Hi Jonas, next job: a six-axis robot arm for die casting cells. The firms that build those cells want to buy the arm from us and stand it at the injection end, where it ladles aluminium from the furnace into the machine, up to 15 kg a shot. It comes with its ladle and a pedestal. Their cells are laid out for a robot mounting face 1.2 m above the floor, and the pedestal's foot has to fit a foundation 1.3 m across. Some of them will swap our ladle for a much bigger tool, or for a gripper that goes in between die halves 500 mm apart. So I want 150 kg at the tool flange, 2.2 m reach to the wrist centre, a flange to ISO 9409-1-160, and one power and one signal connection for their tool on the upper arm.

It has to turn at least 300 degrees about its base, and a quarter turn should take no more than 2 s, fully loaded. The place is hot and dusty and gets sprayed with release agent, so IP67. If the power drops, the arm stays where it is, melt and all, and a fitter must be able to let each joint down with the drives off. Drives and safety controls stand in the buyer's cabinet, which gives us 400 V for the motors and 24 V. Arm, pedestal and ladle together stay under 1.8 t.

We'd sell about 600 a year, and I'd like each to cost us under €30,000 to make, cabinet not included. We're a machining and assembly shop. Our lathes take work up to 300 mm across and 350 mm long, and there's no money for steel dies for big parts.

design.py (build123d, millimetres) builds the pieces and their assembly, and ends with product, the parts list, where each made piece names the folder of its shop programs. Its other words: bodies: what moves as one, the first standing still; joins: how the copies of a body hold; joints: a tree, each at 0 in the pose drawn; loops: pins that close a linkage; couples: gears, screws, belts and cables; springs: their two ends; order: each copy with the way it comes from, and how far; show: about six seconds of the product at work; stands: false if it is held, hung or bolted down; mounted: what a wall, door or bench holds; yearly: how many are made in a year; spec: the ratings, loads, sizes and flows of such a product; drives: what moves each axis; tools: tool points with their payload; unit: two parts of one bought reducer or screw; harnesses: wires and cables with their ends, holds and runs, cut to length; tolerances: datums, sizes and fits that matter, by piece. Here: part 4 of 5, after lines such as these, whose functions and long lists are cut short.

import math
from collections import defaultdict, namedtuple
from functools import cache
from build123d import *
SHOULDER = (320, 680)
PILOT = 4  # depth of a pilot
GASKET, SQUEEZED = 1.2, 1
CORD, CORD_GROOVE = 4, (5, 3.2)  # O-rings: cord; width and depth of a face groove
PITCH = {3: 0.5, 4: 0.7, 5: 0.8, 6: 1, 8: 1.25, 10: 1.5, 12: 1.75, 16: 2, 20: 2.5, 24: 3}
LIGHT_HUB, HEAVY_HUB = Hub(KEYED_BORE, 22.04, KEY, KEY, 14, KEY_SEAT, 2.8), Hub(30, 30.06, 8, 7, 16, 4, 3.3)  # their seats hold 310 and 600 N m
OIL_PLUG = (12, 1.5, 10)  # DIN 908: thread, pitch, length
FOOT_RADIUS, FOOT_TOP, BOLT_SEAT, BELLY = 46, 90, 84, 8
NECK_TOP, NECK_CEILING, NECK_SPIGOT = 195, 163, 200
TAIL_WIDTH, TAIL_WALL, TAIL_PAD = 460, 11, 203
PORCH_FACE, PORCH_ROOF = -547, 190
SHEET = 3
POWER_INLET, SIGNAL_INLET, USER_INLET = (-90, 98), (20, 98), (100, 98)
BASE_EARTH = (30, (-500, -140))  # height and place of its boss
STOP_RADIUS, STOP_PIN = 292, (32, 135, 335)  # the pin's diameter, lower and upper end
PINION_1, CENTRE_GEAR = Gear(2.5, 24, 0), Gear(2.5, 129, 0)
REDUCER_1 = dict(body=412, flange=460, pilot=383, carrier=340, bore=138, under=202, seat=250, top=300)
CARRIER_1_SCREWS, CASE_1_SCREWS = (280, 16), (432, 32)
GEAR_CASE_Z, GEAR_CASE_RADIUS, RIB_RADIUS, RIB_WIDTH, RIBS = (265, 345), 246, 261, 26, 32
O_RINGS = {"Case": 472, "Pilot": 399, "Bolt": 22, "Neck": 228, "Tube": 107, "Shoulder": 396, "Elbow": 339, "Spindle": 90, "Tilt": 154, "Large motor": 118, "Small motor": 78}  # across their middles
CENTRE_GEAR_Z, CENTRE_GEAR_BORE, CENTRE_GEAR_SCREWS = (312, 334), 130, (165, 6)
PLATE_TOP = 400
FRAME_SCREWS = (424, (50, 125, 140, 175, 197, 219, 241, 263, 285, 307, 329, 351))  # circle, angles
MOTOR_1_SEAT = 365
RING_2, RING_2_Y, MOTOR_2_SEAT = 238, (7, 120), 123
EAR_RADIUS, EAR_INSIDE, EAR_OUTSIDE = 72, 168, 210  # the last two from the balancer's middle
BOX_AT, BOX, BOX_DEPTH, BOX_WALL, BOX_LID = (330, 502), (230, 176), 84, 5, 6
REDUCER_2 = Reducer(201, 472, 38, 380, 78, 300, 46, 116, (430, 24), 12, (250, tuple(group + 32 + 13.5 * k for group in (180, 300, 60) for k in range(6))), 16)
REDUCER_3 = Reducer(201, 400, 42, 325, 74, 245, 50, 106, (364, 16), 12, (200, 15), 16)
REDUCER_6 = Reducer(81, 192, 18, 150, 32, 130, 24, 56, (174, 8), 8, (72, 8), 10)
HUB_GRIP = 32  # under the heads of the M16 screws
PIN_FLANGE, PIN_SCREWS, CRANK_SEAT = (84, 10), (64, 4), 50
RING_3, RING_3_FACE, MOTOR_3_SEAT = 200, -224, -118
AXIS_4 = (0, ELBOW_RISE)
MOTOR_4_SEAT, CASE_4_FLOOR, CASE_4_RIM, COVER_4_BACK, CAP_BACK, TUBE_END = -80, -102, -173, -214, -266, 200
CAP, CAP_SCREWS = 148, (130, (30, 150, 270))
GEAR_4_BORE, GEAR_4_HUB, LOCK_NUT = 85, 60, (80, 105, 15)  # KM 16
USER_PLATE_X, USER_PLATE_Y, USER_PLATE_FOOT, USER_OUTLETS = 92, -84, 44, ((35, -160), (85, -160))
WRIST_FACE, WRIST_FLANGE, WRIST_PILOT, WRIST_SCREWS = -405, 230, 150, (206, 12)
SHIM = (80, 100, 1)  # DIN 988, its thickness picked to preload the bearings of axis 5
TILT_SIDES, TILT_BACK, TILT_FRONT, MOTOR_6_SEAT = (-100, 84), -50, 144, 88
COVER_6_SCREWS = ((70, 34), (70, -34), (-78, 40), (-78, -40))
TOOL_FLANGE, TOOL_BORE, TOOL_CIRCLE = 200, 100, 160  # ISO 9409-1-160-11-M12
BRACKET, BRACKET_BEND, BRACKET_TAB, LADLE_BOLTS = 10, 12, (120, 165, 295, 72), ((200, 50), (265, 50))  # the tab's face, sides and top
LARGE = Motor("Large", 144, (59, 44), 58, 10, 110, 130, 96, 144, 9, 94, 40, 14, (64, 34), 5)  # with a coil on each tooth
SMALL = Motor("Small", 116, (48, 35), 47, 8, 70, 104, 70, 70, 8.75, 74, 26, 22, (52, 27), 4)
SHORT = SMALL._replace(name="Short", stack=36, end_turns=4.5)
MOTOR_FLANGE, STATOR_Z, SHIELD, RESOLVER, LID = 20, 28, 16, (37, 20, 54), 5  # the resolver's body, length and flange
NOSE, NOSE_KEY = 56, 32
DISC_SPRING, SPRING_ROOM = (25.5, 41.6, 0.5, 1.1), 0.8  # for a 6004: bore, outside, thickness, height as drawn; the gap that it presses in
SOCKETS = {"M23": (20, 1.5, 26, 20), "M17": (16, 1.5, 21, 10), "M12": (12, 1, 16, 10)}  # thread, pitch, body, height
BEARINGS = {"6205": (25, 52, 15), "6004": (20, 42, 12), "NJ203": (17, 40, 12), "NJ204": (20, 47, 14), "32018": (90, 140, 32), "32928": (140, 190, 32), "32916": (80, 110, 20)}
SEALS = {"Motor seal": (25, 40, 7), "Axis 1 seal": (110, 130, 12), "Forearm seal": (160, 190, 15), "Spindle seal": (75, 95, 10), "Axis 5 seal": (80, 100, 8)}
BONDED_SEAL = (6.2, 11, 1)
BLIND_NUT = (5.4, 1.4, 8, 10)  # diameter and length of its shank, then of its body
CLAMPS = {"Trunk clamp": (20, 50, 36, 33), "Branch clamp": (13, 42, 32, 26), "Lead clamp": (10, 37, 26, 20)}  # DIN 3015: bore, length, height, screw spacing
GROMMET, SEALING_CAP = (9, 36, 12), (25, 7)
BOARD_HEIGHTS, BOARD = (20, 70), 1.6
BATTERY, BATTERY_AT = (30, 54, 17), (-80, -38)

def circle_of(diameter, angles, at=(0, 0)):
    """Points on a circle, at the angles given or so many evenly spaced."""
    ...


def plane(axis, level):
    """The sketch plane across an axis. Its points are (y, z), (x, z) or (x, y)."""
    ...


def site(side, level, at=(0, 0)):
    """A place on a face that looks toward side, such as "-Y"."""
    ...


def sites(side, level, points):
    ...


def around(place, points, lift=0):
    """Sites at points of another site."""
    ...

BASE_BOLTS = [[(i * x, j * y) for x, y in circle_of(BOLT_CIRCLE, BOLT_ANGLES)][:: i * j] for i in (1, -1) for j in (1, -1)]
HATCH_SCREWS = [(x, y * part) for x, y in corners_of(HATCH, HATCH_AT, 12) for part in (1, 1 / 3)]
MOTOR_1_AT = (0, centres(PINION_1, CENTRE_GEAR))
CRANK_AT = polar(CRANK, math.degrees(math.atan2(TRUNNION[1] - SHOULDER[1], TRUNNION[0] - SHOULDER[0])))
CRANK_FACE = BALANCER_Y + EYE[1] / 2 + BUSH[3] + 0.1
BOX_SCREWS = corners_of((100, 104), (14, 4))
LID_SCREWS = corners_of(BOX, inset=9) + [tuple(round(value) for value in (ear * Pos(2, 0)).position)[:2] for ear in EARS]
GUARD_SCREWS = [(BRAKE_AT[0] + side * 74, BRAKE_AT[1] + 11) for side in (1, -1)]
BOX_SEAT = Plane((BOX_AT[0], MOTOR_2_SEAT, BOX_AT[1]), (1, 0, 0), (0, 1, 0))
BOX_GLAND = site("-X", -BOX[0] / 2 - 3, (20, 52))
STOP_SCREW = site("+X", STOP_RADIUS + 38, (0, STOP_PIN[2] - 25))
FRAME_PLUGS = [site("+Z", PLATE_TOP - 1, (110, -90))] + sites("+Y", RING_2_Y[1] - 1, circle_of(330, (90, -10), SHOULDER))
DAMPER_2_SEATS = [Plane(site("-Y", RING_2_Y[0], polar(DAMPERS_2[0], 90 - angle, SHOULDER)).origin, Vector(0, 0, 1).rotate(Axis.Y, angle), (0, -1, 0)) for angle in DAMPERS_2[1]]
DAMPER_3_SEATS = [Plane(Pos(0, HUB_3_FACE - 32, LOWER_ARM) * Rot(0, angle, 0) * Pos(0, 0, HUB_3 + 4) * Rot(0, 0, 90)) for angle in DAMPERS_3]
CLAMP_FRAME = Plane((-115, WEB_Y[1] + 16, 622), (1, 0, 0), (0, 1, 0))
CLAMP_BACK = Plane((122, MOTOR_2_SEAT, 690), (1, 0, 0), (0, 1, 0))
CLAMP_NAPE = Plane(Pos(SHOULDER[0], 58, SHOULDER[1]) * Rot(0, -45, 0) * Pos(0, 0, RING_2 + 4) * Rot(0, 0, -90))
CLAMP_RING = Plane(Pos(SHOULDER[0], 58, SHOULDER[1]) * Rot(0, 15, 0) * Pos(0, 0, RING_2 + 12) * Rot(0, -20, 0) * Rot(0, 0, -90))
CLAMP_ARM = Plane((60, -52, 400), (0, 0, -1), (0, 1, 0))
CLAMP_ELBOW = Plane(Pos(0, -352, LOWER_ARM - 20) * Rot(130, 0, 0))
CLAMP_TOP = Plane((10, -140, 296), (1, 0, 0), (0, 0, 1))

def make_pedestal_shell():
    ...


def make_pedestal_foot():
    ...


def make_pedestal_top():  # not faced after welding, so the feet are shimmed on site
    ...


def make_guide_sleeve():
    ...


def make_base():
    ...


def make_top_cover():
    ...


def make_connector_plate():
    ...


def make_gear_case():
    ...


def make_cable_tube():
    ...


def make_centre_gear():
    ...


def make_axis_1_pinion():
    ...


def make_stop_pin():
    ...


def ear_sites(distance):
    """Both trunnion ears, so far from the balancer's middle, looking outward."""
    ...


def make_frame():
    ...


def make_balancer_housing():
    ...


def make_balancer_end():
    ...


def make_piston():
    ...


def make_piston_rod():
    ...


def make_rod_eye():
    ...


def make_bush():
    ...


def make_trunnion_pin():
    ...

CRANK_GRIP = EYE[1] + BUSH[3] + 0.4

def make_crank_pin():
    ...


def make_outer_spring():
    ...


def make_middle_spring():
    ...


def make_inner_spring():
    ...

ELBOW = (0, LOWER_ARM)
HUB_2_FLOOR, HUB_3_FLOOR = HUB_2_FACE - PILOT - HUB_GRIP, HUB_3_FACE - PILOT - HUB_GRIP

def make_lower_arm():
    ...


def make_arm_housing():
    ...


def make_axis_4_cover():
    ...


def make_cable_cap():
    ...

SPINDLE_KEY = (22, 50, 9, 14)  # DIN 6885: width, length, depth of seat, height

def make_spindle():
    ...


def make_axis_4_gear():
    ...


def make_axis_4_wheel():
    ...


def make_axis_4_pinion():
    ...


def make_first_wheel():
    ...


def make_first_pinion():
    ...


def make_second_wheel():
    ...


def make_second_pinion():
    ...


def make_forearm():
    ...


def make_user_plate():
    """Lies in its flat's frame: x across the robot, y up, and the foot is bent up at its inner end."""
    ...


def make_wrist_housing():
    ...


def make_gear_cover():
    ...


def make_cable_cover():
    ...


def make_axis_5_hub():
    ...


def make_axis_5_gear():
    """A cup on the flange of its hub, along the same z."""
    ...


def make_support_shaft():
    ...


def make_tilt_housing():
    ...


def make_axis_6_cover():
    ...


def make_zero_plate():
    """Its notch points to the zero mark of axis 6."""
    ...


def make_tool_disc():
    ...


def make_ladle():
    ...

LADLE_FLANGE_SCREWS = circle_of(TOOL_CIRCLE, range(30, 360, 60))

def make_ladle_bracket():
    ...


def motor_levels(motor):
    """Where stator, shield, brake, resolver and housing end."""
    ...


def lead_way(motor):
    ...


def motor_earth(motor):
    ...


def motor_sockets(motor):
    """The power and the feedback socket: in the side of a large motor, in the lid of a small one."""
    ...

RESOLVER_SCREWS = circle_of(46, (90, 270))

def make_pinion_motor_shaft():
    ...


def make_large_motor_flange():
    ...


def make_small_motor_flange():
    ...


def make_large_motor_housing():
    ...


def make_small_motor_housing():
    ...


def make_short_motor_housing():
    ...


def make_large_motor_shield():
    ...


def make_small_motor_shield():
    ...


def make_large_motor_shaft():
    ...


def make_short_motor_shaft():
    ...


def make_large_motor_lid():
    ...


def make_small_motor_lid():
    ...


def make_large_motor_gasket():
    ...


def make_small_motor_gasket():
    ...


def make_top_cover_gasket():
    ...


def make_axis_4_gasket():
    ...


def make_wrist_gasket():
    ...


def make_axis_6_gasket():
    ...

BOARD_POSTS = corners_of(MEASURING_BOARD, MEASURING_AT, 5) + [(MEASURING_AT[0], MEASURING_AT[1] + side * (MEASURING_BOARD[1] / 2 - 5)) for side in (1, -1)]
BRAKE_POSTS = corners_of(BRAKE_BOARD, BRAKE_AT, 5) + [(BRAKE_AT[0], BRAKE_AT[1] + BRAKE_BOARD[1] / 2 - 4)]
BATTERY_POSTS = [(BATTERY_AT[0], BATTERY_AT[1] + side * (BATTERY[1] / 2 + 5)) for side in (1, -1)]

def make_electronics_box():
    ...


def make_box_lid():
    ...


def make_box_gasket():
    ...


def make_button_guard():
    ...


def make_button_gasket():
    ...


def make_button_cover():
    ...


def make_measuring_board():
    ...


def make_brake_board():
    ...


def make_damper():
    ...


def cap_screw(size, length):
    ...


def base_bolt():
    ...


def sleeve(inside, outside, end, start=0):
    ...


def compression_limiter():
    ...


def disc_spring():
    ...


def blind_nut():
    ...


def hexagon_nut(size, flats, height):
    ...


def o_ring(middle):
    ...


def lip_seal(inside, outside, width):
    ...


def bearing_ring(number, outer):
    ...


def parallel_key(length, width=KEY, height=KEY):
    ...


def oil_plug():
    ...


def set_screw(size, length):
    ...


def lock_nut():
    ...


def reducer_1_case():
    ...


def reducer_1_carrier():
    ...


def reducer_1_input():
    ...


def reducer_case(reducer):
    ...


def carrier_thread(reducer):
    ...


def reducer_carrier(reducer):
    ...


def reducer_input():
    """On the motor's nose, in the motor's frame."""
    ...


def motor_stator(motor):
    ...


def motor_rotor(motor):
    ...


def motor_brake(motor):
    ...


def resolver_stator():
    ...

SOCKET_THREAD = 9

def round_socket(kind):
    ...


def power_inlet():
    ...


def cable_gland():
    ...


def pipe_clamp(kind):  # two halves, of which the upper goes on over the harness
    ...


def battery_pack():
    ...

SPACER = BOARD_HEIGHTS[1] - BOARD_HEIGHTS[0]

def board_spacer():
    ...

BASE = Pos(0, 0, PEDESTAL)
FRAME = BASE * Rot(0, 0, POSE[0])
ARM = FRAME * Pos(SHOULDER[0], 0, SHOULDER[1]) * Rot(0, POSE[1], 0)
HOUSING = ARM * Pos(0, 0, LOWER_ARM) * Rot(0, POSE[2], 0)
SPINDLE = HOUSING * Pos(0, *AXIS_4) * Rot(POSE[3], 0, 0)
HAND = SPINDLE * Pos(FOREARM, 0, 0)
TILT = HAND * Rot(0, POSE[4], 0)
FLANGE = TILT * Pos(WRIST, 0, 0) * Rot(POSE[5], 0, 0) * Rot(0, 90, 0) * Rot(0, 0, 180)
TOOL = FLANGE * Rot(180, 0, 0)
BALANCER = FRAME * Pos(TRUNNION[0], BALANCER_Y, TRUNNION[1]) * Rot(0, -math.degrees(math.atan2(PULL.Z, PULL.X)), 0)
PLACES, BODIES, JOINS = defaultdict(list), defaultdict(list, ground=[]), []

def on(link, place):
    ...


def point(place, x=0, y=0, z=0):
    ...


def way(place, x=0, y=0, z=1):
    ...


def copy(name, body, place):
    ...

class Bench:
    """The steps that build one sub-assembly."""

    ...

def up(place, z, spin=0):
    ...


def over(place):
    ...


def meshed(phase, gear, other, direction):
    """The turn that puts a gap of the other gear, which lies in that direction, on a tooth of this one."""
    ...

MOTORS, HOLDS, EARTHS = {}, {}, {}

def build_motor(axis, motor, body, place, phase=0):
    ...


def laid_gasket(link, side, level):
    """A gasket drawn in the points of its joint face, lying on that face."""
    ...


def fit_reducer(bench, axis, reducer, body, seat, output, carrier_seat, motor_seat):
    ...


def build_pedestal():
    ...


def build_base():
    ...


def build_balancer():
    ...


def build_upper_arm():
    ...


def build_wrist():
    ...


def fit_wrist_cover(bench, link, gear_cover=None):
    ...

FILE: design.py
def build_robot():
    line = Bench("robot")
    line.take(build_base())

    frame = Bench("frame set")
    casting = frame.put("Frame", "frame", FRAME)
    frame.put("Axis 1 seal", "frame", over(up(FRAME, PLATE_TOP - 24 + SEALS["Axis 1 seal"][2])), 60, casting)
    frame.put("Stop pin", "frame", FRAME * Pos(STOP_RADIUS, 0, 0), -80)
    frame.put("Set screw", "frame", on(FRAME, STOP_SCREW), 30)
    frame.plugs("frame", FRAME, FRAME_PLUGS)
    frame.dampers("frame", FRAME, DAMPER_2_SEATS)
    line.take(frame, FRAME, 150)
    line.screws(16, 55, "frame", FRAME, sites("+Z", GEAR_CASE_Z[1] + HUB_GRIP, circle_of(*FRAME_SCREWS)))
    seat, phase = on(FRAME, site("+Z", MOTOR_1_SEAT, MOTOR_1_AT)), meshed(0, CENTRE_GEAR, PINION_1, 90)
    motor = build_motor(1, LARGE, "frame", seat, phase)
    motor.put("Axis 1 pinion", "rotor 1", over(up(seat, 0, phase)), 60, MOTORS[1]["shaft"])
    line.motor(1, motor, 110)
    HOLDS["frame"] = line.clamp("Trunk clamp", "frame", FRAME, CLAMP_FRAME)
    HOLDS["back"] = line.clamp("Trunk clamp", "frame", FRAME, CLAMP_BACK)
    HOLDS["nape"] = line.clamp("Trunk clamp", "frame", FRAME, CLAMP_NAPE)
    HOLDS["ring"] = line.clamp("Trunk clamp", "frame", FRAME, CLAMP_RING)

    box = on(FRAME, BOX_SEAT)
    fit_reducer(line, 2, REDUCER_2, "frame", on(FRAME, site("-Y", RING_2_Y[0], SHOULDER)), "lower arm", on(ARM, site("-Y", RING_2_Y[0])), up(on(FRAME, site("+Y", MOTOR_2_SEAT, SHOULDER)), 0, 90))
    line.put("Electronics box", "frame", box, 20)
    line.put("Bonded seal", "frame", [on(box, seat) for seat in sites("+Z", BOX_WALL, BOX_SCREWS)], BOX_DEPTH)
    line.screws(6, 16, "frame", box, sites("+Z", BOX_WALL + BONDED_SEAL[2], BOX_SCREWS))
    line.put("Cable gland", "frame", on(box, BOX_GLAND), 16)
    line.put("Measuring board", "frame", up(box, BOARD_HEIGHTS[0]), BOX_DEPTH)
    line.put("Battery", "frame", box * Pos(*BATTERY_AT, BOARD_HEIGHTS[0]), BOX_DEPTH)
    line.screws(3, 8, "frame", box, sites("+Z", BOARD_HEIGHTS[0] + BOARD, BOARD_POSTS) + sites("+Z", BOARD_HEIGHTS[0] + 2, BATTERY_POSTS))
    line.put("Board spacer", "frame", [on(box, seat) for seat in sites("+Z", BOARD_HEIGHTS[0], BRAKE_POSTS)], BOX_DEPTH)
    line.put("Brake board", "frame", up(box, BOARD_HEIGHTS[1]), 30)
    line.screws(3, 8, "frame", box, sites("+Z", BOARD_HEIGHTS[1] + BOARD, BRAKE_POSTS))

    rightward = on(ARM, site("-Y", 0))
    line.step([copy("Lower arm", "lower arm", ARM)], rightward, 60)
    line.screws(16, 55, "lower arm", ARM, sites("-Y", HUB_2_FLOOR, circle_of(*REDUCER_2.carrier_screws)))
    line.dampers("lower arm", ARM, DAMPER_3_SEATS)
    line.take(build_balancer(), FRAME * Rot(0, -55, 0), 900)
    for ear in ear_sites(EAR_OUTSIDE):
        line.put("Trunnion pin", "frame", on(FRAME, ear), 180)
        line.screws(8, 25, "frame", FRAME, around(ear, circle_of(*PIN_SCREWS), PIN_FLANGE[1]))
    crank = site("-Y", CRANK_FACE, CRANK_AT)
    line.put("Crank pin", "lower arm", on(ARM, crank), 100)
    line.screws(12, 110, "lower arm", ARM, crank.offset(CRANK_GRIP + 7.6))

    line.take(build_upper_arm(), rightward, -100)
    line.screws(16, 55, "lower arm", ARM, sites("-Y", HUB_3_FLOOR, circle_of(*REDUCER_3.carrier_screws, ELBOW)))
    line.take(build_wrist(), on(HAND, plane("X", 0)), 30)
    for y, z in circle_of(*WRIST_SCREWS):
        screw = copy("Screw M10x35", "forearm", on(HAND, site("-X", WRIST_FACE - 20, (y, z))))
        line.steps.append({"put": [screw], "path": [[37 * part for part in way(HAND, -1, 0, 0)], [120 * part for part in way(HAND, 0, y, z)]]})
    HOLDS["arm"] = line.clamp("Trunk clamp", "lower arm", ARM, CLAMP_ARM)
    HOLDS["elbow"] = line.clamp("Trunk clamp", "lower arm", ARM, CLAMP_ELBOW)

    # The harness goes in here; then the covers close over it.
    line.put("Top cover gasket", "ground", laid_gasket(BASE, "+Z", TAIL_PAD), 20)
    line.put("Top cover", "ground", up(BASE, TAIL_PAD + SQUEEZED), 20)
    line.screws(6, 16, "ground", BASE, sites("+Z", TAIL_PAD + SQUEEZED + SHEET, HATCH_SCREWS))
    lid, lid_set = BOX_DEPTH + SQUEEZED + BOX_LID, Bench("box lid set")
    line.put("Box gasket", "frame", laid_gasket(box, "+Z", BOX_DEPTH), 20)
    plate = lid_set.put("Box lid", "frame", up(box, lid - BOX_LID))
    lid_set.put("Blind nut", "frame", [on(box, seat) for seat in sites("+Z", lid - BOX_LID, GUARD_SCREWS)], -10, plate)
    line.take(lid_set, box, 20)
    line.screws(6, 16, "frame", box, sites("+Z", lid, LID_SCREWS))
    for name in ("Button guard", "Button cover"):
        line.put("Button gasket", "frame", laid_gasket(box, "+Z", lid), 20)
        line.put(name, "frame", up(box, lid + SQUEEZED), 20)
        lid += SQUEEZED + SHEET
    line.screws(4, 20, "frame", box, sites("+Z", lid, GUARD_SCREWS))
    line.step([copy("Cable cap", "arm housing", HOUSING * Pos(-SQUEEZED, 0, 0))], on(HOUSING, plane("X", 0)), -40)
    line.screws(6, 20, "arm housing", HOUSING, sites("-X", COVER_4_BACK - SQUEEZED - 10, circle_of(*CAP_SCREWS, AXIS_4)))
    fit_wrist_cover(line, over(HAND))
    line.put("Axis 6 gasket", "tilt", laid_gasket(TILT, "-X", TILT_BACK), -100)
    line.step([copy("Axis 6 cover", "tilt", TILT * Pos(-SQUEEZED, 0, 0))], on(TILT, plane("X", 0)), -100)
    line.screws(5, 40, "tilt", TILT, sites("-X", TILT_BACK - SQUEEZED - 30, COVER_6_SCREWS))

    # On site
    line.take(build_pedestal(), BASE, -40)
    for foot in BASE_BOLTS:
        for name, level, lift in (("Base washer", BOLT_SEAT, 20), ("Base bolt", BOLT_SEAT + 4, 130)):
            copies = [copy(name, "ground", on(BASE, seat)) for seat in sites("+Z", level, foot)]
            line.steps.append({"put": copies, "path": [[0, 0, lift], [*foot[1], 0]]})
    tool = Bench("ladle set")
    tool.put("Ladle bracket", "flange", TOOL)
    tool.step([copy("Ladle", "flange", TOOL)], on(TOOL, plane("X", 0)), 30)
    tool.screws(12, 25, "flange", TOOL, sites("-X", BRACKET_TAB[0] - BRACKET, LADLE_BOLTS))
    line.put("Dowel 12x24", "flange", FLANGE * Pos(TOOL_CIRCLE / 2, 0, -14), 30, "Tool disc-1")
    line.take(tool, FLANGE, 90)
    line.screws(12, 25, "flange", TOOL, sites("-Z", -BRACKET, LADLE_FLANGE_SCREWS))
    return line.steps


ORDER = build_robot()

# ================================================================ Wiring
# The drives, the 24 V supply, their fuses and the two-channel stop circuit stand in the controller's cabinet: a stop cuts
# the motor power and the LIFT line, and the springs of all six brakes close.
#   400 V, six drives     power cable, Power inlet, robot harness, each motor's M23 or M17 socket: 13.5 A (40 peak) on axes
#                         1 to 3, 6 A (18) on axes 4 and 5, 3.5 A (10) on axis 6; each motor and the base has its own earth screw
#   24 V, 4.1 A, brakes   signal cable to the brake board: LIFT through its diodes, or +24V through its buttons, to each brake
#   24 V, 0.3 A, logic    signal cable to the measuring board, which excites and reads six resolvers over screened pairs
#   7.2 V battery         keeps the measuring board's turn counts
#   thermistors           one series loop, PTC0 to PTC6, back to the controller in the signal cable
#   user lines            300 V 2 A and 50 V 0.5 A, from the base to the two sockets on the arm housing
RESOLVER_NETS = ("EXC", "GND", "SIN{}", "MID", "COS{}", "MID")
SERIAL_NETS = ("+24V", "GND", "RXP", "RXN", "TXP", "TXN")
BRAKE_NETS = (*["GND"] * 8, "LIFT", *(f"BRAKE{axis}" for axis in range(6, 0, -1)), "+24V")
SIGNAL_NETS = (*SERIAL_NETS, "+24V", "LIFT", "GND", "PTC0", "PTC6")
MOTOR_AMPS, BRAKE_AMPS = (13.5, 13.5, 13.5, 6, 6, 3.5), (0.9, 0.9, 0.9, 0.45, 0.45, 0.45)
PHASES = (("U", "brown"), ("V", "black"), ("W", "grey"), ("PE", "green-yellow"))
PAIR_COLOURS = ("red", "black", "yellow", "blue", "white", "green")
IN_BOX = on(FRAME, BOX_SEAT)


def led(link, *points):
    return [point(link, *at) for at in points]


def lead_end(piece, by, link, at, out, **more):
    return {"on": piece, "by": by, "at": point(link, *at), "out": way(link, *out), **more}


def breakout(link, at, along, **more):
    return {"at": point(link, *at), "along": way(link, *along), **more}


def sleeved(*via, cover="sleeve"):
    return {"via": list(via), "cover": cover}


def phase_net(phase, axis):
    return phase if phase == "PE" else f"{phase}{axis}"


def phase_wire(axis, colour):
    return f"{2.5 if axis < 4 else 0.75} mm2 PTFE flex 600 V {colour}"


def pairs(start, end, nets, first=0, last=0):
    """Screened pairs for the nets, on pins that count on from first and from last."""
    cores = [[net, str(first + k + 1), str(last + k + 1), PAIR_COLOURS[k], 0.05] for k, net in enumerate(nets)]
    return [{"kind": "2x0.14 screened robot cable", "d": 3.2, "from": start, "to": end, "cores": cores[k : k + 2]} for k in range(0, len(cores), 2)]


def motor_leads(axis):
    """Inside a motor: the leads of windings, brake, thermistor, resolver and earth, soldered to its two sockets."""
    unit = MOTORS[axis]
    motor, place = unit["motor"], unit["place"]
    stator, shield, brake, resolver, _ = motor_levels(motor)
    hole, large = lead_way(motor)[0], motor is LARGE
    if large:
        ways = ([(52, 0, 12), (39, -1, 20), (30, -11, 17), (42, -17, 11)], [(4, -32, 14), (22, -30, 22), (42, -21, 16)], [(50, 6, 10), (38, 9, 15), (44, 17, 11)], [(-30, 6, 12), (-20, 26, 14), (10, 30, 14), (44, 19, 14)], [(30, -46, -33), (38, -41, -5), (33, -33, 10), (42, -19, 7)])
    else:
        ways = ([(36, -6, 14), (23, -13, 27)], [(8, -26, 16), (21, -15, 28)], [(34, 20, 12), (0, 29, 18), (-20, 17, 27)], [(-29, 5, 16), (-23, 13, 28)], [(26, -36, -21), (32, -31, -2), (28, -17, 20)])
    lengths = (147, 82, 128, 125, 128) if large else (115, 68, 148, 54, 97)
    phases = [(f"{phase}{axis}", phase_wire(axis, colour), MOTOR_AMPS[axis - 1]) for phase, colour in PHASES[:3]]
    coil_wires = [(net, f"0.34 mm2 PTFE {colour}", BRAKE_AMPS[axis - 1]) for net, colour in ((f"BRAKE{axis}", "red"), ("GND", "blue"))]
    loop = [(f"PTC{k}", "0.14 mm2 PTFE violet", 0.01) for k in (axis - 1, axis)]
    signals = [(net.format(axis), f"0.14 mm2 PTFE {colour}", 0.05) for net, colour in zip(RESOLVER_NETS, PAIR_COLOURS)]
    # Name, unit, where and which way its leads leave it, their pitch; socket, row and first pin; wires
    sets = (
        ("winding", "stator", (hole, -1.5, stator), (0, 0, 1), 2.7 if large else 1.8, 0, 1.6, 1, phases),
        ("brake", "brake", (0, -32, brake), (0, 0, 1), 1.5, 0, -2, 5, coil_wires),
        ("thermistor", "stator", (hole, 3.5, stator), (0, 0, 1), 1, 1, 1.4, 7, loop),
        ("resolver", "resolver", (-RESOLVER[0] / 2, 0, (brake + resolver) / 2), (-1, 0, 0), 1, 1, -1, 1, signals),
        ("earth", "earth", (*motor_earth(motor), shield), (1, 0.25, 0), 1, 0, 5, 4, [("PE", phase_wire(axis, PHASES[3][1]), 0)]),
    )
    for (name, source, at, out, pitch, socket, row, first, wires), length, points in zip(sets, lengths, ways):
        start = lead_end(unit[source], "lead", place, at, out, pitch=pitch, row=way(place, out[2], -out[0], 0))
        start |= {"by": "ring M4", "row": way(place)} if source == "earth" else {}
        seat = on(place, motor_sockets(motor)[socket])
        end = lead_end(unit["sockets"][socket], "solder", seat, (0, 0, -SOCKET_THREAD), (0, 0, -1), pitch=pitch, row=way(place, 0, 1, 0))
        end["at"] = list(Vector(end["at"]) + Vector(way(place, 0, 0, -1) if large else way(place, 1, 0, 0)) * row)
        points = [(*at[:2], -4)] * (source == "stator") + points
        yield {
            "name": f"Motor {axis} {name} leads",
            "after": unit["last"],
            "ends": {"unit": start, "socket": end},
            "runs": [["unit", length, *led(place, *((x, y, brake + z) for x, y, z in points)), "socket"]],
            "wires": [[net, f"unit.{k + 1}", f"socket.{k + first}", *wire] for k, (net, *wire) in enumerate(wires)],
        }

def robot_harness():
    inside = PORCH_FACE - SHEET
    ends = {
        "power": lead_end("Connector plate-1", "heavy-duty", BASE, (inside + 14, *POWER_INLET), (1, 0, 0), drawn="Power inlet-1", amps=16),
        "signal": lead_end("Connector plate-1", "M23", BASE, (inside + SOCKET_THREAD, *SIGNAL_INLET), (1, 0, 0), drawn="Socket M23-1", keyed="12 poles"),
        "user": lead_end("Connector plate-1", "M23", BASE, (inside + SOCKET_THREAD, *USER_INLET), (1, 0, 0), drawn="Socket M23-2", keyed="9 poles"),
        "earth": lead_end(EARTHS["base"], "ring M6", BASE, (*BASE_EARTH[1], BASE_EARTH[0]), (1, 1, 0), row=[0, 0, 1]),
        "serial": {"board": "Measuring board-1", "ref": "J1"},
        "lower": {"board": "Measuring board-1", "ref": "J2", "keyed": "by the length of its branch", "fitted_in_place": True},
        "upper": {"board": "Measuring board-1", "ref": "J3", "keyed": "by the length of its branch", "fitted_in_place": True},
        "brakes": {"board": "Brake board-1", "ref": "J1", "fitted_in_place": True},
    }
    for k, (name, at) in enumerate(zip(("supply", "lines"), USER_OUTLETS), 1):
        ends[name] = lead_end("User plate-1", "M23", HOUSING, (USER_PLATE_X + SHEET - SOCKET_THREAD, *at), (-1, 0, 0), drawn=f"User socket-{k}", keyed=f"{6 * k} poles")
    wires = [[net, f"signal.{k}", f"serial.{k}", f"0.34 mm2 PTFE flex {colour}", 0.3] for k, net, colour in ((1, "+24V", "red"), (2, "GND", "blue"))]
    wires += [[net, f"signal.{k}", f"brakes.{pin}", f"0.75 mm2 PTFE flex {colour}", sum(BRAKE_AMPS)] for k, pin, net, colour in ((7, 16, "+24V", "red"), (8, 9, "LIFT", "orange"), (9, 1, "GND", "blue"))]
    wires += [[f"USER{k}", f"user.{k}", f"supply.{k}", f"0.5 mm2 PTFE flex 600 V {colour}", 2] for k, colour in enumerate(("brown", "blue", "black"), 1)]
    wires += [["PE", "power.25", "earth.1", phase_wire(1, PHASES[3][1]), 0]]
    loop = ["signal.10", *(f"f{axis}.{pin}" for axis in range(1, 7) for pin in (7, 8)), "signal.11"]
    wires += [[f"PTC{k}", *loop[2 * k : 2 * k + 2], "0.14 mm2 PTFE flex violet", 0.01] for k in range(7)]
    cables = pairs("signal", "serial", SERIAL_NETS[2:], 2, 2) + pairs("user", "lines", [f"USER{k}" for k in range(4, 8)], 3)

    # The angled plugs of the motors, and the way that their leads leave them
    down, right = (0, 0, -1), (0, -1, 0)
    exits = {1: (FRAME, down, down), 2: (FRAME, None, None), 3: (HOUSING, (0, 0, 1), None), 4: (HOUSING, down, down), 5: (HAND, (-0.3, 0, 1), (0.3, 0, 1)), 6: (TILT, right, right)}
    for axis, (link, *leaving) in exits.items():
        unit = MOTORS[axis]
        for name, socket, kind, seat, toward in zip("pf", unit["sockets"], unit["kinds"], motor_sockets(unit["motor"]), leaving):
            ends[f"{name}{axis}"] = lead_end(socket, kind + " 8" * (kind == "M12"), on(unit["place"], seat), (0, 0, SOCKETS[kind][3]), (0, 0, 1), keyed="by the length of its branch")
            ends[f"{name}{axis}"] |= {"exit": way(link, *toward)} if toward else {}
        wires += [[phase_net(phase, axis), f"power.{4 * axis - 4 + k}", f"p{axis}.{k}", phase_wire(axis, colour), MOTOR_AMPS[axis - 1] * (k < 4)] for k, (phase, colour) in enumerate(PHASES, 1)]
        wires += [[net, f"brakes.{pin - axis}", f"p{axis}.{k}", f"0.34 mm2 PTFE flex {colour}", BRAKE_AMPS[axis - 1]] for k, pin, net, colour in ((5, 16, f"BRAKE{axis}", "red"), (6, 8, "GND", "blue"))]
        cables += pairs("lower" if axis < 4 else "upper", f"f{axis}", [net.format(axis) for net in RESOLVER_NETS], 6 * ((axis - 1) % 3))

    upright, forward = (0, 0, 1), (1, 0, 0)
    holds = HOLDS | {
        "panel": breakout(BASE, (-400, 0, 66), forward),
        "web": breakout(FRAME, (-115, 92, 680), upright),
        "shoulder": breakout(FRAME, (122, 158, 540), upright),
        "motor 2": breakout(FRAME, (320, 368, 470), (0, 0.3, 1)),
        "gland": breakout(on(IN_BOX, BOX_GLAND), (0, 0, 8), upright, by="Cable gland-1"),
        "box": breakout(IN_BOX, (-78, 16, 52), (1, -0.3, 0)),
        "hose foot": breakout(on(ARM, CLAMP_ELBOW), (0, 24, CLAMPS["Trunk clamp"][2] / 2), (0, 1, 0)),
        "hose head": breakout(on(HOUSING, CLAMP_TOP), (0, -24, CLAMPS["Trunk clamp"][2] / 2), (0, 1, 0)),
        "motors": breakout(HOUSING, (156, 139, 140), upright),
        "under": breakout(HOUSING, (-20, 185, 60), forward),
        "outlets": breakout(HOUSING, (15, 58, -160), forward),
        "neck": breakout(HAND, (-285, -137, 72), forward, tie="Wrist housing-1"),
        "cheek": breakout(HAND, (-225, -145, 58), forward),
        "grommet": breakout(TILT, (0, TILT_SIDES[0] + PILOT - GROMMET[2] / 2, 0), right, by="Grommet-1"),
        "motor 6": breakout(TILT, (-70, -71, 0), forward),
    }
    runs = [
        sleeved("power", 180, "panel"),
        sleeved("signal", 155, "panel"),
        sleeved("user", 190, "panel"),
        ["earth", 195, "panel"],
        # Up through axis 1, where it twists
        sleeved("panel", 160, "base", 900, *led(BASE, (-110, 0, 58), (-25, 0, 105), (0, 0, 200), (-10, 5, 400), (-85, 75, 520)), "frame", 60, "web"),
        sleeved("web", 405, *led(FRAME, (-90, 100, 760), (10, 140, 800), (105, 142, 765)), "back", 160, "shoulder"),
        sleeved("shoulder", 65, "p1"),
        sleeved("shoulder", 95, "f1"),
        sleeved("shoulder", 400, *led(FRAME, (125, 195, 465), (190, 270, 420), (285, 335, 420)), "motor 2", cover="orange sleeve"),
        sleeved("motor 2", 60, "p2", cover="orange sleeve"),
        sleeved("motor 2", 95, "f2", cover="orange sleeve"),
        sleeved("shoulder", 125, *led(FRAME, (140, 168, 498)), "gland", 50, "box"),
        ["box", 105, *led(IN_BOX, (-30, 0, 64)), "serial"],
        ["box", 180, *led(IN_BOX, (-20, -22, 66), (30, -14, 72)), "lower"],
        ["box", 185, *led(IN_BOX, (-35, -25, 55), (25, -52, 72)), "upper"],
        ["box", 125, *led(IN_BOX, (-30, 6, 76), (10, -4, 79)), "brakes"],
        # A rolling loop round axis 2, through the lower arm, and a bow over axis 3
        sleeved("web", 350, *led(FRAME, (-80, 80, 765), (40, 62, 805)), "nape", 280, *led(FRAME, (250, 58, 930)), "ring"),
        sleeved("ring", 880, *led(FRAME, (500, 58, 900), (600, 50, 780), (690, 20, 700), (770, -15, 750), (720, -34, 860)), "arm"),
        sleeved("arm", 765, *led(ARM, (0, -42, 415), (-32, -95, 462), (-25, -200, 510), (0, -320, 680), (0, -345, 860)), "elbow"),
        sleeved("elbow", 24, "hose foot"),
        sleeved("hose foot", 650, *led(HOUSING, (30, -452, 70), (35, -425, 180), (20, -315, 280)), "hose head", cover="conduit 22"),
        sleeved("hose head", 24, "top"),
        sleeved("top", 420, *led(HOUSING, (18, -60, 328), (70, 30, 332), (140, 115, 290)), "side", 62, "motors"),
        sleeved("motors", 120, "p3"),
        sleeved("motors", 215, *led(HOUSING, (178, 138, 60), (176, 132, -5)), "f3"),
        sleeved("motors", 250, *led(HOUSING, (162, 170, 85), (168, 245, 90)), "p4"),
        sleeved("motors", 215, *led(HOUSING, (157, 160, 100), (158, 212, 108)), "f4"),
        sleeved("motors", 240, *led(HOUSING, (135, 165, 85), (70, 184, 62)), "under"),
        sleeved("under", 425, *led(HOUSING, (-78, 178, 38), (-102, 120, 5), (-98, 45, -50), (-60, 42, -135)), "outlets"),
        sleeved("outlets", 80, "supply"),
        sleeved("outlets", 80, "lines"),
        # Through the spindle, where it twists with axis 4, and through the support shaft of axis 5
        sleeved("under", 110, "lobe", 215, *led(HOUSING, (-195, 172, 62), (-229, 130, 92)), "cover"),
        sleeved("cover", 1060, *led(SPINDLE, (-222, 18, -15), (-170, 0, 0), (100, 0, 0), (300, 0, -25)), *led(HAND, (-400, 0, 0), (-356, -40, 15), (-343, -108, 50)), "neck"),
        sleeved("neck", 65, "cheek"),
        sleeved("cheek", 80, "p5"),
        sleeved("cheek", 95, "f5"),
        sleeved("cheek", 49, "wrist", 275, *led(HAND, (-90, -158, 66), (-15, -170, 42), (0, -150, 3)), "grommet", 95, *led(TILT, (-22, -72, 0)), "motor 6"),
        sleeved("motor 6", 125, *led(TILT, (-115, -56, 8)), "p6"),
        sleeved("motor 6", 75, *led(TILT, (-105, -62, -8)), "f6"),
    ]
    return {"name": "Robot harness", "after": HOLDS["elbow"]["by"], "ends": ends, "holds": holds, "runs": runs, "wires": wires, "cables": cables}


def floor_cable(name, plug, shift, cable):
    """From the base's tail, in at the pedestal's upper opening, and down to the duct in the floor."""
    points = [(-740, -90 + 2 * shift, 1240), (-770, -150 + shift, 1110), (-640, -330, 1020 + shift / 2), (-450, -450, 985), (-310 + shift, -400 - shift / 2, 955), (-215 + shift, -265 - shift / 2, 915), (-150 + shift, -180, 700)]
    duct = {"by": "open", "at": [shift - 150, -170, 30], "out": [0, 0, 1]}
    return {"name": name, "ends": {"robot": plug, "cabinet": duct}, "runs": [["robot", 1960 + 2.5 * shift, *map(list, points), "cabinet"]], "cables": [{"from": "robot", "to": "cabinet", **cable}]}


POWER_CORES = [[phase_net(phase, axis), *[str(4 * axis - 4 + k)] * 2, colour, MOTOR_AMPS[axis - 1] * (k < 4)] for axis in range(1, 7) for k, (phase, colour) in enumerate(PHASES, 1)]
POWER_CORES += [["PE", "25", "25", PHASES[3][1], 0]]
SIGNAL_CORES = [[net, str(k), str(k), "white", sum(BRAKE_AMPS) if 7 <= k <= 9 else 0.3] for k, net in enumerate(SIGNAL_NETS, 1)]
HARNESSES = [
    *(leads for axis in range(1, 7) for leads in motor_leads(axis)),
    robot_harness(),
    {
        "name": "Battery lead",
        "after": "Battery-1",
        "ends": {"pack": lead_end("Battery-1", "lead", IN_BOX, (*BATTERY_AT, BOARD_HEIGHTS[0] + BATTERY[2]), (0, 0, 1), row=way(IN_BOX, 1, 0, 0), pitch=2), "board": {"board": "Measuring board-1", "ref": "J4"}},
        "runs": [["pack", 80, *led(IN_BOX, (-58, -50, 58)), "board"]],
        "wires": [["VBAT", "pack.1", "board.1", "AWG24 red", 0.01], ["GND", "pack.2", "board.2", "AWG24 black", 0.01]],
    },
    floor_cable("Power cable", lead_end("Power inlet-1", "heavy-duty", BASE, (PORCH_FACE - SHEET - 28, *POWER_INLET), (-1, 0, 0), row=[0, 0, 1], amps=16), 0, {"kind": "25x4 grey cable 600 V", "d": 27, "cores": POWER_CORES}),
    floor_cable("Signal cable", lead_end("Socket M23-1", "M23", BASE, (PORCH_FACE - SHEET - SOCKETS["M23"][3], *SIGNAL_INLET), (-1, 0, 0)), 40, {"kind": "12x0.75 grey screened cable, twisted pairs", "d": 14, "cores": SIGNAL_CORES}),
]


def placed(name, piece):
    return [place * piece for place in PLACES[name]]


if __name__ == "__main__":
    assembly = Compound(
        children=[
            *placed("Gear case", make_gear_case()),  # Gear case
            *placed("Centre gear", make_centre_gear()),  # Centre gear
            *placed("Base", make_base()),  # Base
            *placed("Cable tube", make_cable_tube()),  # Cable tube
            *placed("Connector plate", make_connector_plate()),  # Connector plate
            *placed("Frame", make_frame()),  # Frame
            *placed("Stop pin", make_stop_pin()),  # Stop pin
            *placed("Damper", make_damper()),  # Damper
            *placed("Large motor shaft", make_large_motor_shaft()),  # Large motor shaft
            *placed("Large motor housing", make_large_motor_housing()),  # Large motor housing
            *placed("Large motor flange", make_large_motor_flange()),  # Large motor flange
            *placed("Large motor shield", make_large_motor_shield()),  # Large motor shield
            *placed("Large motor lid", make_large_motor_lid()),  # Large motor lid
            *placed("Large motor gasket", make_large_motor_gasket()),  # Large motor gasket
            *placed("Axis 1 pinion", make_axis_1_pinion()),  # Axis 1 pinion
            *placed("Electronics box", make_electronics_box()),  # Electronics box
            *placed("Measuring board", make_measuring_board()),  # Measuring board
            *placed("Brake board", make_brake_board()),  # Brake board
            *placed("Lower arm", make_lower_arm()),  # Lower arm
            *placed("Balancer housing", make_balancer_housing()),  # Balancer housing
            *placed("Bush", make_bush()),  # Bush
            *placed("Rod eye", make_rod_eye()),  # Rod eye
            *placed("Piston rod", make_piston_rod()),  # Piston rod
            *placed("Outer spring", make_outer_spring()),  # Outer spring
            *placed("Middle spring", make_middle_spring()),  # Middle spring
            *placed("Inner spring", make_inner_spring()),  # Inner spring
            *placed("Piston", make_piston()),  # Piston
            *placed("Balancer end", make_balancer_end()),  # Balancer end
            *placed("Trunnion pin", make_trunnion_pin()),  # Trunnion pin
            *placed("Crank pin", make_crank_pin()),  # Crank pin
            *placed("Arm housing", make_arm_housing()),  # Arm housing
            *placed("Forearm", make_forearm()),  # Forearm
            *placed("Spindle", make_spindle()),  # Spindle
            *placed("Axis 4 pinion", make_axis_4_pinion()),  # Axis 4 pinion
            *placed("Axis 4 wheel", make_axis_4_wheel()),  # Axis 4 wheel
            *placed("Axis 4 gear", make_axis_4_gear()),  # Axis 4 gear
            *placed("Pinion motor shaft", make_pinion_motor_shaft()),  # Pinion motor shaft
            *placed("Small motor housing", make_small_motor_housing()),  # Small motor housing
            *placed("Small motor flange", make_small_motor_flange()),  # Small motor flange
            *placed("Small motor shield", make_small_motor_shield()),  # Small motor shield
            *placed("Small motor lid", make_small_motor_lid()),  # Small motor lid
            *placed("Small motor gasket", make_small_motor_gasket()),  # Small motor gasket
            *placed("Axis 4 gasket", make_axis_4_gasket()),  # Axis 4 gasket
            *placed("Axis 4 cover", make_axis_4_cover()),  # Axis 4 cover
            *placed("User plate", make_user_plate()),  # User plate
            *placed("Tilt housing", make_tilt_housing()),  # Tilt housing
            *placed("Short motor shaft", make_short_motor_shaft()),  # Short motor shaft
            *placed("Short motor housing", make_short_motor_housing()),  # Short motor housing
            *placed("Tool disc", make_tool_disc()),  # Tool disc
            *placed("Zero plate", make_zero_plate()),  # Zero plate
            *placed("Wrist housing", make_wrist_housing()),  # Wrist housing
            *placed("Support shaft", make_support_shaft()),  # Support shaft
            *placed("Axis 5 hub", make_axis_5_hub()),  # Axis 5 hub
            *placed("Axis 5 gear", make_axis_5_gear()),  # Axis 5 gear
            *placed("First pinion", make_first_pinion()),  # First pinion
            *placed("First wheel", make_first_wheel()),  # First wheel
            *placed("Second pinion", make_second_pinion()),  # Second pinion
            *placed("Second wheel", make_second_wheel()),  # Second wheel
            *placed("Gear cover", make_gear_cover()),  # Gear cover
            *placed("Wrist gasket", make_wrist_gasket()),  # Wrist gasket
            *placed("Top cover gasket", make_top_cover_gasket()),  # Top cover gasket
            *placed("Top cover", make_top_cover()),  # Top cover
            *placed("Box gasket", make_box_gasket()),  # Box gasket
            *placed("Box lid", make_box_lid()),  # Box lid
            *placed("Button gasket", make_button_gasket()),  # Button gasket
            *placed("Button guard", make_button_guard()),  # Button guard
            *placed("Button cover", make_button_cover()),  # Button cover
            *placed("Cable cap", make_cable_cap()),  # Cable cap
            *placed("Cable cover", make_cable_cover()),  # Cable cover
            *placed("Axis 6 gasket", make_axis_6_gasket()),  # Axis 6 gasket
            *placed("Axis 6 cover", make_axis_6_cover()),  # Axis 6 cover
            *placed("Pedestal foot", make_pedestal_foot()),  # Pedestal foot
            *placed("Pedestal shell", make_pedestal_shell()),  # Pedestal shell
            *placed("Pedestal top", make_pedestal_top()),  # Pedestal top
            *placed("Guide sleeve", make_guide_sleeve()),  # Guide sleeve
            *placed("Ladle bracket", make_ladle_bracket()),  # Ladle bracket
            *placed("Ladle", make_ladle()),  # Ladle
            *placed("Taper plug", set_screw(OIL_PLUG[0], OIL_PLUG[2])),  # Taper plug
            *placed("Pilot O ring", o_ring(O_RINGS["Pilot"])),  # Pilot O ring
            *placed("Reducer 1 case", reducer_1_case()),  # Reducer 1 case
            *placed("Reducer 1 carrier", reducer_1_carrier()),  # Reducer 1 carrier
            *placed("Reducer 1 input", reducer_1_input()),  # Reducer 1 input
            *placed("Case O ring", o_ring(O_RINGS["Case"])),  # Case O ring
            *placed("Bolt O ring", o_ring(O_RINGS["Bolt"])),  # Bolt O ring
            *placed("Neck O ring", o_ring(O_RINGS["Neck"])),  # Neck O ring
            *placed("Tube O ring", o_ring(O_RINGS["Tube"])),  # Tube O ring
            *placed("Trunk clamp", pipe_clamp("Trunk clamp")),  # Trunk clamp
            *placed("Power inlet", power_inlet()),  # Power inlet
            *placed("Nut M4", hexagon_nut(4, 7, 5)),  # Nut M4
            *placed("Socket M23", round_socket("M23")),  # Socket M23
            *placed("Socket nut", hexagon_nut(SOCKETS["M23"][0], 24, SOCKET_THREAD - SHEET)),  # Socket nut
            *placed("Axis 1 seal", lip_seal(*SEALS["Axis 1 seal"])),  # Axis 1 seal
            *placed("Set screw", set_screw(8, 25)),  # Set screw
            *placed("Oil plug", oil_plug()),  # Oil plug
            *placed("Compression limiter", compression_limiter()),  # Compression limiter
            *placed("Large rotor", motor_rotor(LARGE)),  # Large rotor
            *placed("Bearing 6205 inner", bearing_ring("6205", False)),  # Bearing 6205 inner
            *placed("Bearing 6205 outer", bearing_ring("6205", True)),  # Bearing 6205 outer
            *placed("Bearing 6004 inner", bearing_ring("6004", False)),  # Bearing 6004 inner
            *placed("Bearing 6004 outer", bearing_ring("6004", True)),  # Bearing 6004 outer
            *placed("Large stator", motor_stator(LARGE)),  # Large stator
            *placed("Motor seal", lip_seal(*SEALS["Motor seal"])),  # Motor seal
            *placed("Disc spring", disc_spring()),  # Disc spring
            *placed("Large brake", motor_brake(LARGE)),  # Large brake
            *placed("Large brake hub", sleeve(18, 33.8, LARGE.brake_length - 1)),  # Large brake hub
            *placed("Resolver stator", resolver_stator()),  # Resolver stator
            *placed("Resolver rotor", sleeve(12, 21.4, RESOLVER[1])),  # Resolver rotor
            *placed("Socket M12", round_socket("M12")),  # Socket M12
            *placed("Large motor O ring", o_ring(O_RINGS["Large motor"])),  # Large motor O ring
            *placed("Key 6x6x32", parallel_key(NOSE_KEY)),  # Key 6x6x32
            *placed("Shoulder O ring", o_ring(O_RINGS["Shoulder"])),  # Shoulder O ring
            *placed("Reducer 2 case", reducer_case(REDUCER_2)),  # Reducer 2 case
            *placed("Reducer 2 carrier", reducer_carrier(REDUCER_2)),  # Reducer 2 carrier
            *placed("Reducer 2 input", reducer_input()),  # Reducer 2 input
            *placed("Bonded seal", sleeve(*BONDED_SEAL)),  # Bonded seal
            *placed("Cable gland", cable_gland()),  # Cable gland
            *placed("Battery", battery_pack()),  # Battery
            *placed("Board spacer", board_spacer()),  # Board spacer
            *placed("Rod stud", sleeve(0, 20, 0, -60)),  # Rod stud
            *placed("Bearing 32928 outer", bearing_ring("32928", True)),  # Bearing 32928 outer
            *placed("Bearing 32018 outer", bearing_ring("32018", True)),  # Bearing 32018 outer
            *placed("Forearm seal", lip_seal(*SEALS["Forearm seal"])),  # Forearm seal
            *placed("Bearing 32928 inner", bearing_ring("32928", False)),  # Bearing 32928 inner
            *placed("Spindle O ring", o_ring(O_RINGS["Spindle"])),  # Spindle O ring
            *placed("Bearing 32018 inner", bearing_ring("32018", False)),  # Bearing 32018 inner
            *placed("Key 22x14x50", parallel_key(SPINDLE_KEY[1], SPINDLE_KEY[0], SPINDLE_KEY[3])),  # Key 22x14x50
            *placed("Bearing NJ204 outer", bearing_ring("NJ204", True)),  # Bearing NJ204 outer
            *placed("Key 6x6x14", parallel_key(LIGHT_HUB.length)),  # Key 6x6x14
            *placed("Bearing NJ204 inner", bearing_ring("NJ204", False)),  # Bearing NJ204 inner
            *placed("Bearing NJ203 inner", bearing_ring("NJ203", False)),  # Bearing NJ203 inner
            *placed("Bearing NJ203 outer", bearing_ring("NJ203", True)),  # Bearing NJ203 outer
            *placed("Lock nut", lock_nut()),  # Lock nut
            *placed("Small rotor", motor_rotor(SMALL)),  # Small rotor
            *placed("Small stator", motor_stator(SMALL)),  # Small stator
            *placed("Small brake", motor_brake(SMALL)),  # Small brake
            *placed("Small brake hub", sleeve(18, 33.8, SMALL.brake_length - 1)),  # Small brake hub
            *placed("Socket M17", round_socket("M17")),  # Socket M17
            *placed("Small motor O ring", o_ring(O_RINGS["Small motor"])),  # Small motor O ring
            *placed("Dowel 6x20", sleeve(0, 6, 20)),  # Dowel 6x20
            *placed("Spindle seal", lip_seal(*SEALS["Spindle seal"])),  # Spindle seal
            *placed("Elbow O ring", o_ring(O_RINGS["Elbow"])),  # Elbow O ring
            *placed("Reducer 3 case", reducer_case(REDUCER_3)),  # Reducer 3 case
            *placed("Reducer 3 carrier", reducer_carrier(REDUCER_3)),  # Reducer 3 carrier
            *placed("Reducer 3 input", reducer_input()),  # Reducer 3 input
            *placed("User socket", round_socket("M23")),  # User socket
            *placed("Branch clamp", pipe_clamp("Branch clamp")),  # Branch clamp
            *placed("Tilt O ring", o_ring(O_RINGS["Tilt"])),  # Tilt O ring
            *placed("Reducer 6 case", reducer_case(REDUCER_6)),  # Reducer 6 case
            *placed("Reducer 6 carrier", reducer_carrier(REDUCER_6)),  # Reducer 6 carrier
            *placed("Reducer 6 input", reducer_input()),  # Reducer 6 input
            *placed("Short rotor", motor_rotor(SHORT)),  # Short rotor
            *placed("Short stator", motor_stator(SHORT)),  # Short stator
            *placed("Sealing cap", sleeve(0, *SEALING_CAP)),  # Sealing cap
            *placed("Axis 5 seal", lip_seal(*SEALS["Axis 5 seal"])),  # Axis 5 seal
            *placed("Bearing 32916 outer", bearing_ring("32916", True)),  # Bearing 32916 outer
            *placed("Bearing 32916 inner", bearing_ring("32916", False)),  # Bearing 32916 inner
            *placed("Shim", sleeve(*SHIM)),  # Shim
            *placed("Grommet", sleeve(*GROMMET)),  # Grommet
            *placed("Dowel 12x24", sleeve(0, 12, 24)),  # Dowel 12x24
            *placed("Key 8x7x16", parallel_key(HEAVY_HUB.length, HEAVY_HUB.key, HEAVY_HUB.height)),  # Key 8x7x16
            *placed("Lead clamp", pipe_clamp("Lead clamp")),  # Lead clamp
            *placed("Blind nut", blind_nut()),  # Blind nut
            *placed("Base washer", sleeve(25, 44, 4)),  # Base washer
            *placed("Base bolt", base_bolt()),  # Base bolt
            *placed("Screw M10x35", cap_screw(10, 35)),  # Screw M10x35
            *placed("Screw M8x25", cap_screw(8, 25)),  # Screw M8x25
            *placed("Screw M16x55", cap_screw(16, 55)),  # Screw M16x55
            *placed("Screw M6x20", cap_screw(6, 20)),  # Screw M6x20
            *placed("Screw M6x45", cap_screw(6, 45)),  # Screw M6x45
            *placed("Screw M6x10", cap_screw(6, 10)),  # Screw M6x10
            *placed("Screw M4x16", cap_screw(4, 16)),  # Screw M4x16
            *placed("Screw M6x16", cap_screw(6, 16)),  # Screw M6x16
            *placed("Screw M8x20", cap_screw(8, 20)),  # Screw M8x20
            *placed("Screw M5x25", cap_screw(5, 25)),  # Screw M5x25
            *placed("Screw M4x8", cap_screw(4, 8)),  # Screw M4x8
            *placed("Screw M4x50", cap_screw(4, 50)),  # Screw M4x50
            *placed("Screw M3x8", cap_screw(3, 8)),  # Screw M3x8
            *placed("Screw M5x16", cap_screw(5, 16)),  # Screw M5x16
            *placed("Screw M12x45", cap_screw(12, 45)),  # Screw M12x45
            *placed("Screw M20x70", cap_screw(20, 70)),  # Screw M20x70
            *placed("Screw M12x110", cap_screw(12, 110)),  # Screw M12x110
            *placed("Screw M4x25", cap_screw(4, 25)),  # Screw M4x25
            *placed("Screw M4x35", cap_screw(4, 35)),  # Screw M4x35
            *placed("Screw M8x30", cap_screw(8, 30)),  # Screw M8x30
            *placed("Screw M12x50", cap_screw(12, 50)),  # Screw M12x50
            *placed("Screw M6x40", cap_screw(6, 40)),  # Screw M6x40
            *placed("Screw M10x25", cap_screw(10, 25)),  # Screw M10x25
            *placed("Screw M8x50", cap_screw(8, 50)),  # Screw M8x50
            *placed("Screw M10x70", cap_screw(10, 70)),  # Screw M10x70
            *placed("Screw M6x35", cap_screw(6, 35)),  # Screw M6x35
            *placed("Screw M4x20", cap_screw(4, 20)),  # Screw M4x20
            *placed("Screw M5x40", cap_screw(5, 40)),  # Screw M5x40
            *placed("Screw M12x25", cap_screw(12, 25)),  # Screw M12x25
        ]
    )

# ================================================================ The product
ORANGE, GREY = "#f26b2a paint", "#4d5256 paint"
IRON, CAST_ALLOY, ALLOY, MILD, GEAR_STEEL, TOUGH = "ductile iron", "aluminium A356", "aluminium 6061-T6", "mild steel S235", "case-hardening steel 16MnCr5", "alloy steel 42CrMo4"
MADE = (
    (MILD, GREY, "Pedestal foot, Pedestal shell, Pedestal top"),
    (MILD, "zinc steel", "Top cover, Connector plate, User plate, Button cover"),
    (TOUGH, "zinc steel", "Stop pin"),
    (MILD, "#26282a paint", "Ladle bracket"),
    (IRON, ORANGE, "Base, Gear case, Frame, Rod eye, Lower arm, Arm housing, Forearm, Wrist housing, Tilt housing"),
    ("cast iron", "#26282a paint", "Ladle"),  # its coat is a black refractory wash, as paint would burn in the melt
    (CAST_ALLOY, ORANGE, "Balancer housing, Balancer end, Axis 4 cover, Cable cap, Gear cover, Cable cover, Axis 6 cover, Electronics box"),
    (ALLOY, ORANGE, "Large motor flange, Small motor flange, Large motor housing, Small motor housing, Short motor housing"),
    (ALLOY, "aluminium", "Large motor shield, Small motor shield"),
    ("aluminium 5052-H32", ORANGE, "Large motor lid, Small motor lid, Box lid"),
    (GEAR_STEEL, "steel", "Centre gear, Axis 1 pinion, Pinion motor shaft, Axis 4 wheel, Axis 4 pinion, Axis 4 gear, First wheel, First pinion, Second wheel, Second pinion, Axis 5 gear"),
    (TOUGH, "steel", "Large motor shaft, Short motor shaft, Spindle, Support shaft, Axis 5 hub"),
    (TOUGH, ORANGE, "Trunnion pin, Crank pin"),
    (TOUGH, "nickel", "Tool disc"),
    ("steel C45", "steel", "Cable tube, Guide sleeve, Piston"),
    ("hardened shaft steel", "steel", "Piston rod"),
    ("stainless steel 304", "stainless steel", "Zero plate"),
    ("spring steel", "steel", "Outer spring, Middle spring, Inner spring"),
    ("phosphor bronze", "bronze", "Bush"),
    ("acetal (POM)", "black plastic", "Button guard"),
    ("rubber NBR", "black rubber", "Damper, Large motor gasket, Small motor gasket, Top cover gasket, Axis 4 gasket, Wrist gasket, Axis 6 gasket, Box gasket, Button gasket"),
    ("FR4", "green plastic", "Measuring board, Brake board"),
)


def thread(male, size, at, start, end, pitch=None):
    return {"male": male, "d": size, "pitch": pitch or PITCH[size], "from": [*at, start], "to": [*at, end]}


def tapped(size, points, start, end):
    return [thread(False, size, at, start, end) for at in points]


def bought(name, grams, finish="steel", material="steel", **more):
    return {"bought": name, "grams": grams, "finish": finish, "material": material, **more}

def bought_pieces():
    pieces = {name: {"bought": "ISO4762 " + name.split()[1]} for name in PLACES if name.startswith("Screw")}
    standard = {"Base bolt": "ISO4017 M24x120", "Base washer": "ISO7089 M24", "Nut M4": "ISO10511 M4", "Set screw": "ISO4026 M8x25", "Rod stud": "ROD M20x60", "Dowel 6x20": "ISO2338 6x20", "Dowel 12x24": "ISO2338 12x24"}
    pieces |= {name: {"bought": kind} for name, kind in standard.items()}
    pieces["Base bolt"]["finish"] = pieces["Screw M10x35"]["finish"] = "blackened steel"
    for part, share in (("inner", 0.6), ("outer", 0.4)):
        pieces |= {f"Bearing {number} {part}": {"bought": f"BEARING {number}"} for number in ("6205", "6004")}
        for number, grams in (("203", 18 if part == "inner" else 52), ("204", 28 if part == "inner" else 84)):
            pieces[f"Bearing NJ{number} {part}"] = bought("cylindrical roller bearing NJ {} ({} x {} x {})".format(number, *BEARINGS[f"NJ{number}"]), grams)
        for number, grams in (("32018", 1750), ("32928", 2550), ("32916", 550)):
            pieces[f"Bearing {number} {part}"] = bought("tapered roller bearing {} ({} x {} x {})".format(number, *BEARINGS[number]), share * grams)
    for name, sizes in SEALS.items():
        pieces[name] = bought("radial shaft seal FKM {} x {} x {}".format(*sizes), round(sizes[1] * sizes[2] / 25), "black rubber", "rubber FKM")
    for name, middle in O_RINGS.items():
        pieces[f"{name} O ring"] = {"bought": f"ORING {middle - CORD}x{CORD}"}
    for name, grams in (("6x6x32", 9), ("6x6x14", 4), ("8x7x16", 6), ("22x14x50", 110)):
        pieces[f"Key {name}"] = bought(f"parallel key DIN 6885 A {name}", grams)

    name = "hollow cycloidal reducer, size 320C, ratio 35.6, 3136 N m, with main bearings and output seal"
    pieces["Reducer 1 case"] = bought(name, 33000, ORANGE)
    pieces["Reducer 1 carrier"] = bought(name, 43000, threads=tapped(16, circle_of(*CARRIER_1_SCREWS), NECK_TOP, NECK_TOP + 28))
    pieces["Reducer 1 input"] = bought(name, 3500, threads=tapped(8, circle_of(*CENTRE_GEAR_SCREWS), CENTRE_GEAR_Z[0], REDUCER_1["top"]))
    for axis, reducer, size, rated, grams in ((2, REDUCER_2, "450E", 4410, 66000), (3, REDUCER_3, "320E", 3136, 44000), (6, REDUCER_6, "40E", 412, 8400)):
        name = f"cycloidal reducer, size {size}, ratio {reducer.ratio}, {rated} N m, with main bearings and output seal"
        holes = tapped(reducer.carrier_screw, circle_of(*reducer.carrier_screws), reducer.proud, reducer.proud - carrier_thread(reducer))
        pieces[f"Reducer {axis} case"] = bought(name, 0.4 * grams, ORANGE)
        pieces[f"Reducer {axis} carrier"] = bought(name, 0.6 * grams, threads=holes)
        pieces[f"Reducer {axis} input"] = bought(name, 280)
    for motor, torque, amps, grams in ((LARGE, 28, MOTOR_AMPS[0], (5900, 4700)), (SMALL, 12.5, MOTOR_AMPS[3], (2380, 1020)), (SHORT, 6.4, MOTOR_AMPS[5], (1260, 540))):
        name = f"frameless AC servo motor {motor.bore} x {motor.stack}, 400 V, {torque} N m, {amps} A, with thermistor"
        pieces[f"{motor.name} stator"] = bought(name, grams[0], "copper")
        pieces[f"{motor.name} rotor"] = bought(name, grams[1])
    for motor, torque, grams in ((LARGE, 50, 1700), (SMALL, 14, 620)):
        name = f"spring-applied holding brake 24 V, {torque} N m"
        pieces[f"{motor.name} brake"] = bought(name, grams, "blackened steel", threads=tapped(3, RESOLVER_SCREWS, motor.brake_length, motor.brake_length - 8))
        pieces[f"{motor.name} brake hub"] = bought(name, 130)
    pieces["Resolver stator"] = bought("frameless resolver, size 15", 90)
    pieces["Resolver rotor"] = bought("frameless resolver, size 15", 35)
    for kind, (size, pitch, body, _) in SOCKETS.items():
        pieces[f"Socket {kind}"] = bought(f"{kind} panel socket IP67", round(body**2 / 16), "nickel", "brass", threads=[thread(True, size, (0, 0), 0, -SOCKET_THREAD, pitch)])
    pieces["User socket"] = pieces["Socket M23"] | {"bought": "M23 panel socket IP67, female contacts"}
    for kind, sizes in CLAMPS.items():
        pieces[kind] = bought(f"cable clamp DIN 3015, {sizes[0]} mm", sizes[1], "black plastic", "PP")
    return pieces | {
        "Power inlet": bought("heavy-duty bulkhead socket, size 10 B, three 8-pole modules and earth, 400 V 16 A", 220, "grey paint", "aluminium"),
        "Cable gland": bought("cable gland M32 x 1.5", 90, "nickel", "brass", threads=[thread(True, 32, (0, 0), 0, -10, 1.5)]),
        "Oil plug": bought("magnetic oil plug DIN 908 M12 x 1.5 with captive seal", 12, "zinc steel", threads=[thread(True, OIL_PLUG[0], (0, 0), 0, -OIL_PLUG[2], OIL_PLUG[1])]),
        "Taper plug": bought("magnetic oil plug DIN 906 M12 x 1.5", 7, "zinc steel", threads=[thread(True, OIL_PLUG[0], (0, 0), 0, -OIL_PLUG[2], OIL_PLUG[1])]),
        "Socket nut": bought("lock nut M20 x 1.5", 9, "nickel", "brass", threads=[thread(False, 20, (0, 0), 0, SOCKET_THREAD - SHEET, 1.5)]),
        "Grommet": bought("split cable grommet {} x {} x {}".format(*GROMMET), 14, "black rubber", "rubber NBR"),
        "Sealing cap": bought("sealing cap, rubber on steel, {} x {}".format(*SEALING_CAP), 6, "black rubber", "rubber NBR"),
        "Lock nut": bought("self-locking slotted nut KM 16, M80 x 2", 400, threads=[thread(False, LOCK_NUT[0], (0, 0), 0, LOCK_NUT[2], 2)]),
        "Bonded seal": bought("bonded seal washer M6, NBR in a steel ring", 0.6, "zinc steel"),
        "Shim": bought("shim ring DIN 988 {} x {} x {}".format(*SHIM), 22),
        "Disc spring": bought("disc spring for ball bearing 6004, {1} x {0} x {2}".format(*DISC_SPRING), 3, flexible=True),
        "Compression limiter": bought("flanged compression limiter for M8", 4, "zinc steel"),
        "Blind nut": bought("closed-end clinch nut M4", 3, "zinc steel", threads=tapped(4, [(0, 0)], BLIND_NUT[1], 2 - BLIND_NUT[3])),
        "Battery": bought("lithium battery pack 7.2 V with leads", 45, "blue plastic", "ABS"),
        "Board spacer": bought(f"hexagon spacer M3 x {SPACER}, male and female", 11, "brass", "brass", threads=[thread(True, 3, (0, 0), 0, -6), thread(False, 3, (0, 0), SPACER, SPACER - 9)]),
    }


PIECES = {name: {"folder": name.lower().replace(" ", "_"), "material": material, "finish": finish} for material, finish, names in MADE for name in names.split(", ")} | bought_pieces()

LINKS = ("ground", "frame", "lower arm", "arm housing", "forearm", "tilt", "flange")
AXES = (FRAME, on(ARM, site("+Y", 0)), on(HOUSING, site("+Y", RING_3_FACE)), on(SPINDLE, plane("X", 0)), on(HAND, site("+Y", 0)), FLANGE)


def hinge(name, fixed, moving, place, **more):
    return {"name": name, "type": "hinge", "on": fixed, "moves": moving, "at": point(place), "axis": way(place), **more}


def mesh(follower, driver, pinion, wheel_gear, between, flipped=False):
    return {"follows": follower, "drive": driver, "ratio": (1 if flipped else -1) * wheel_gear.teeth / pinion.teeth, "between": between}


ROD_AXIS = on(BALANCER, plane("X", 0))

product = {
    "name": "Six-axis foundry robot with ladle, on a pedestal",
    "yearly": 600,
    "pieces": PIECES,
    "bodies": dict(BODIES),
    "joins": JOINS,
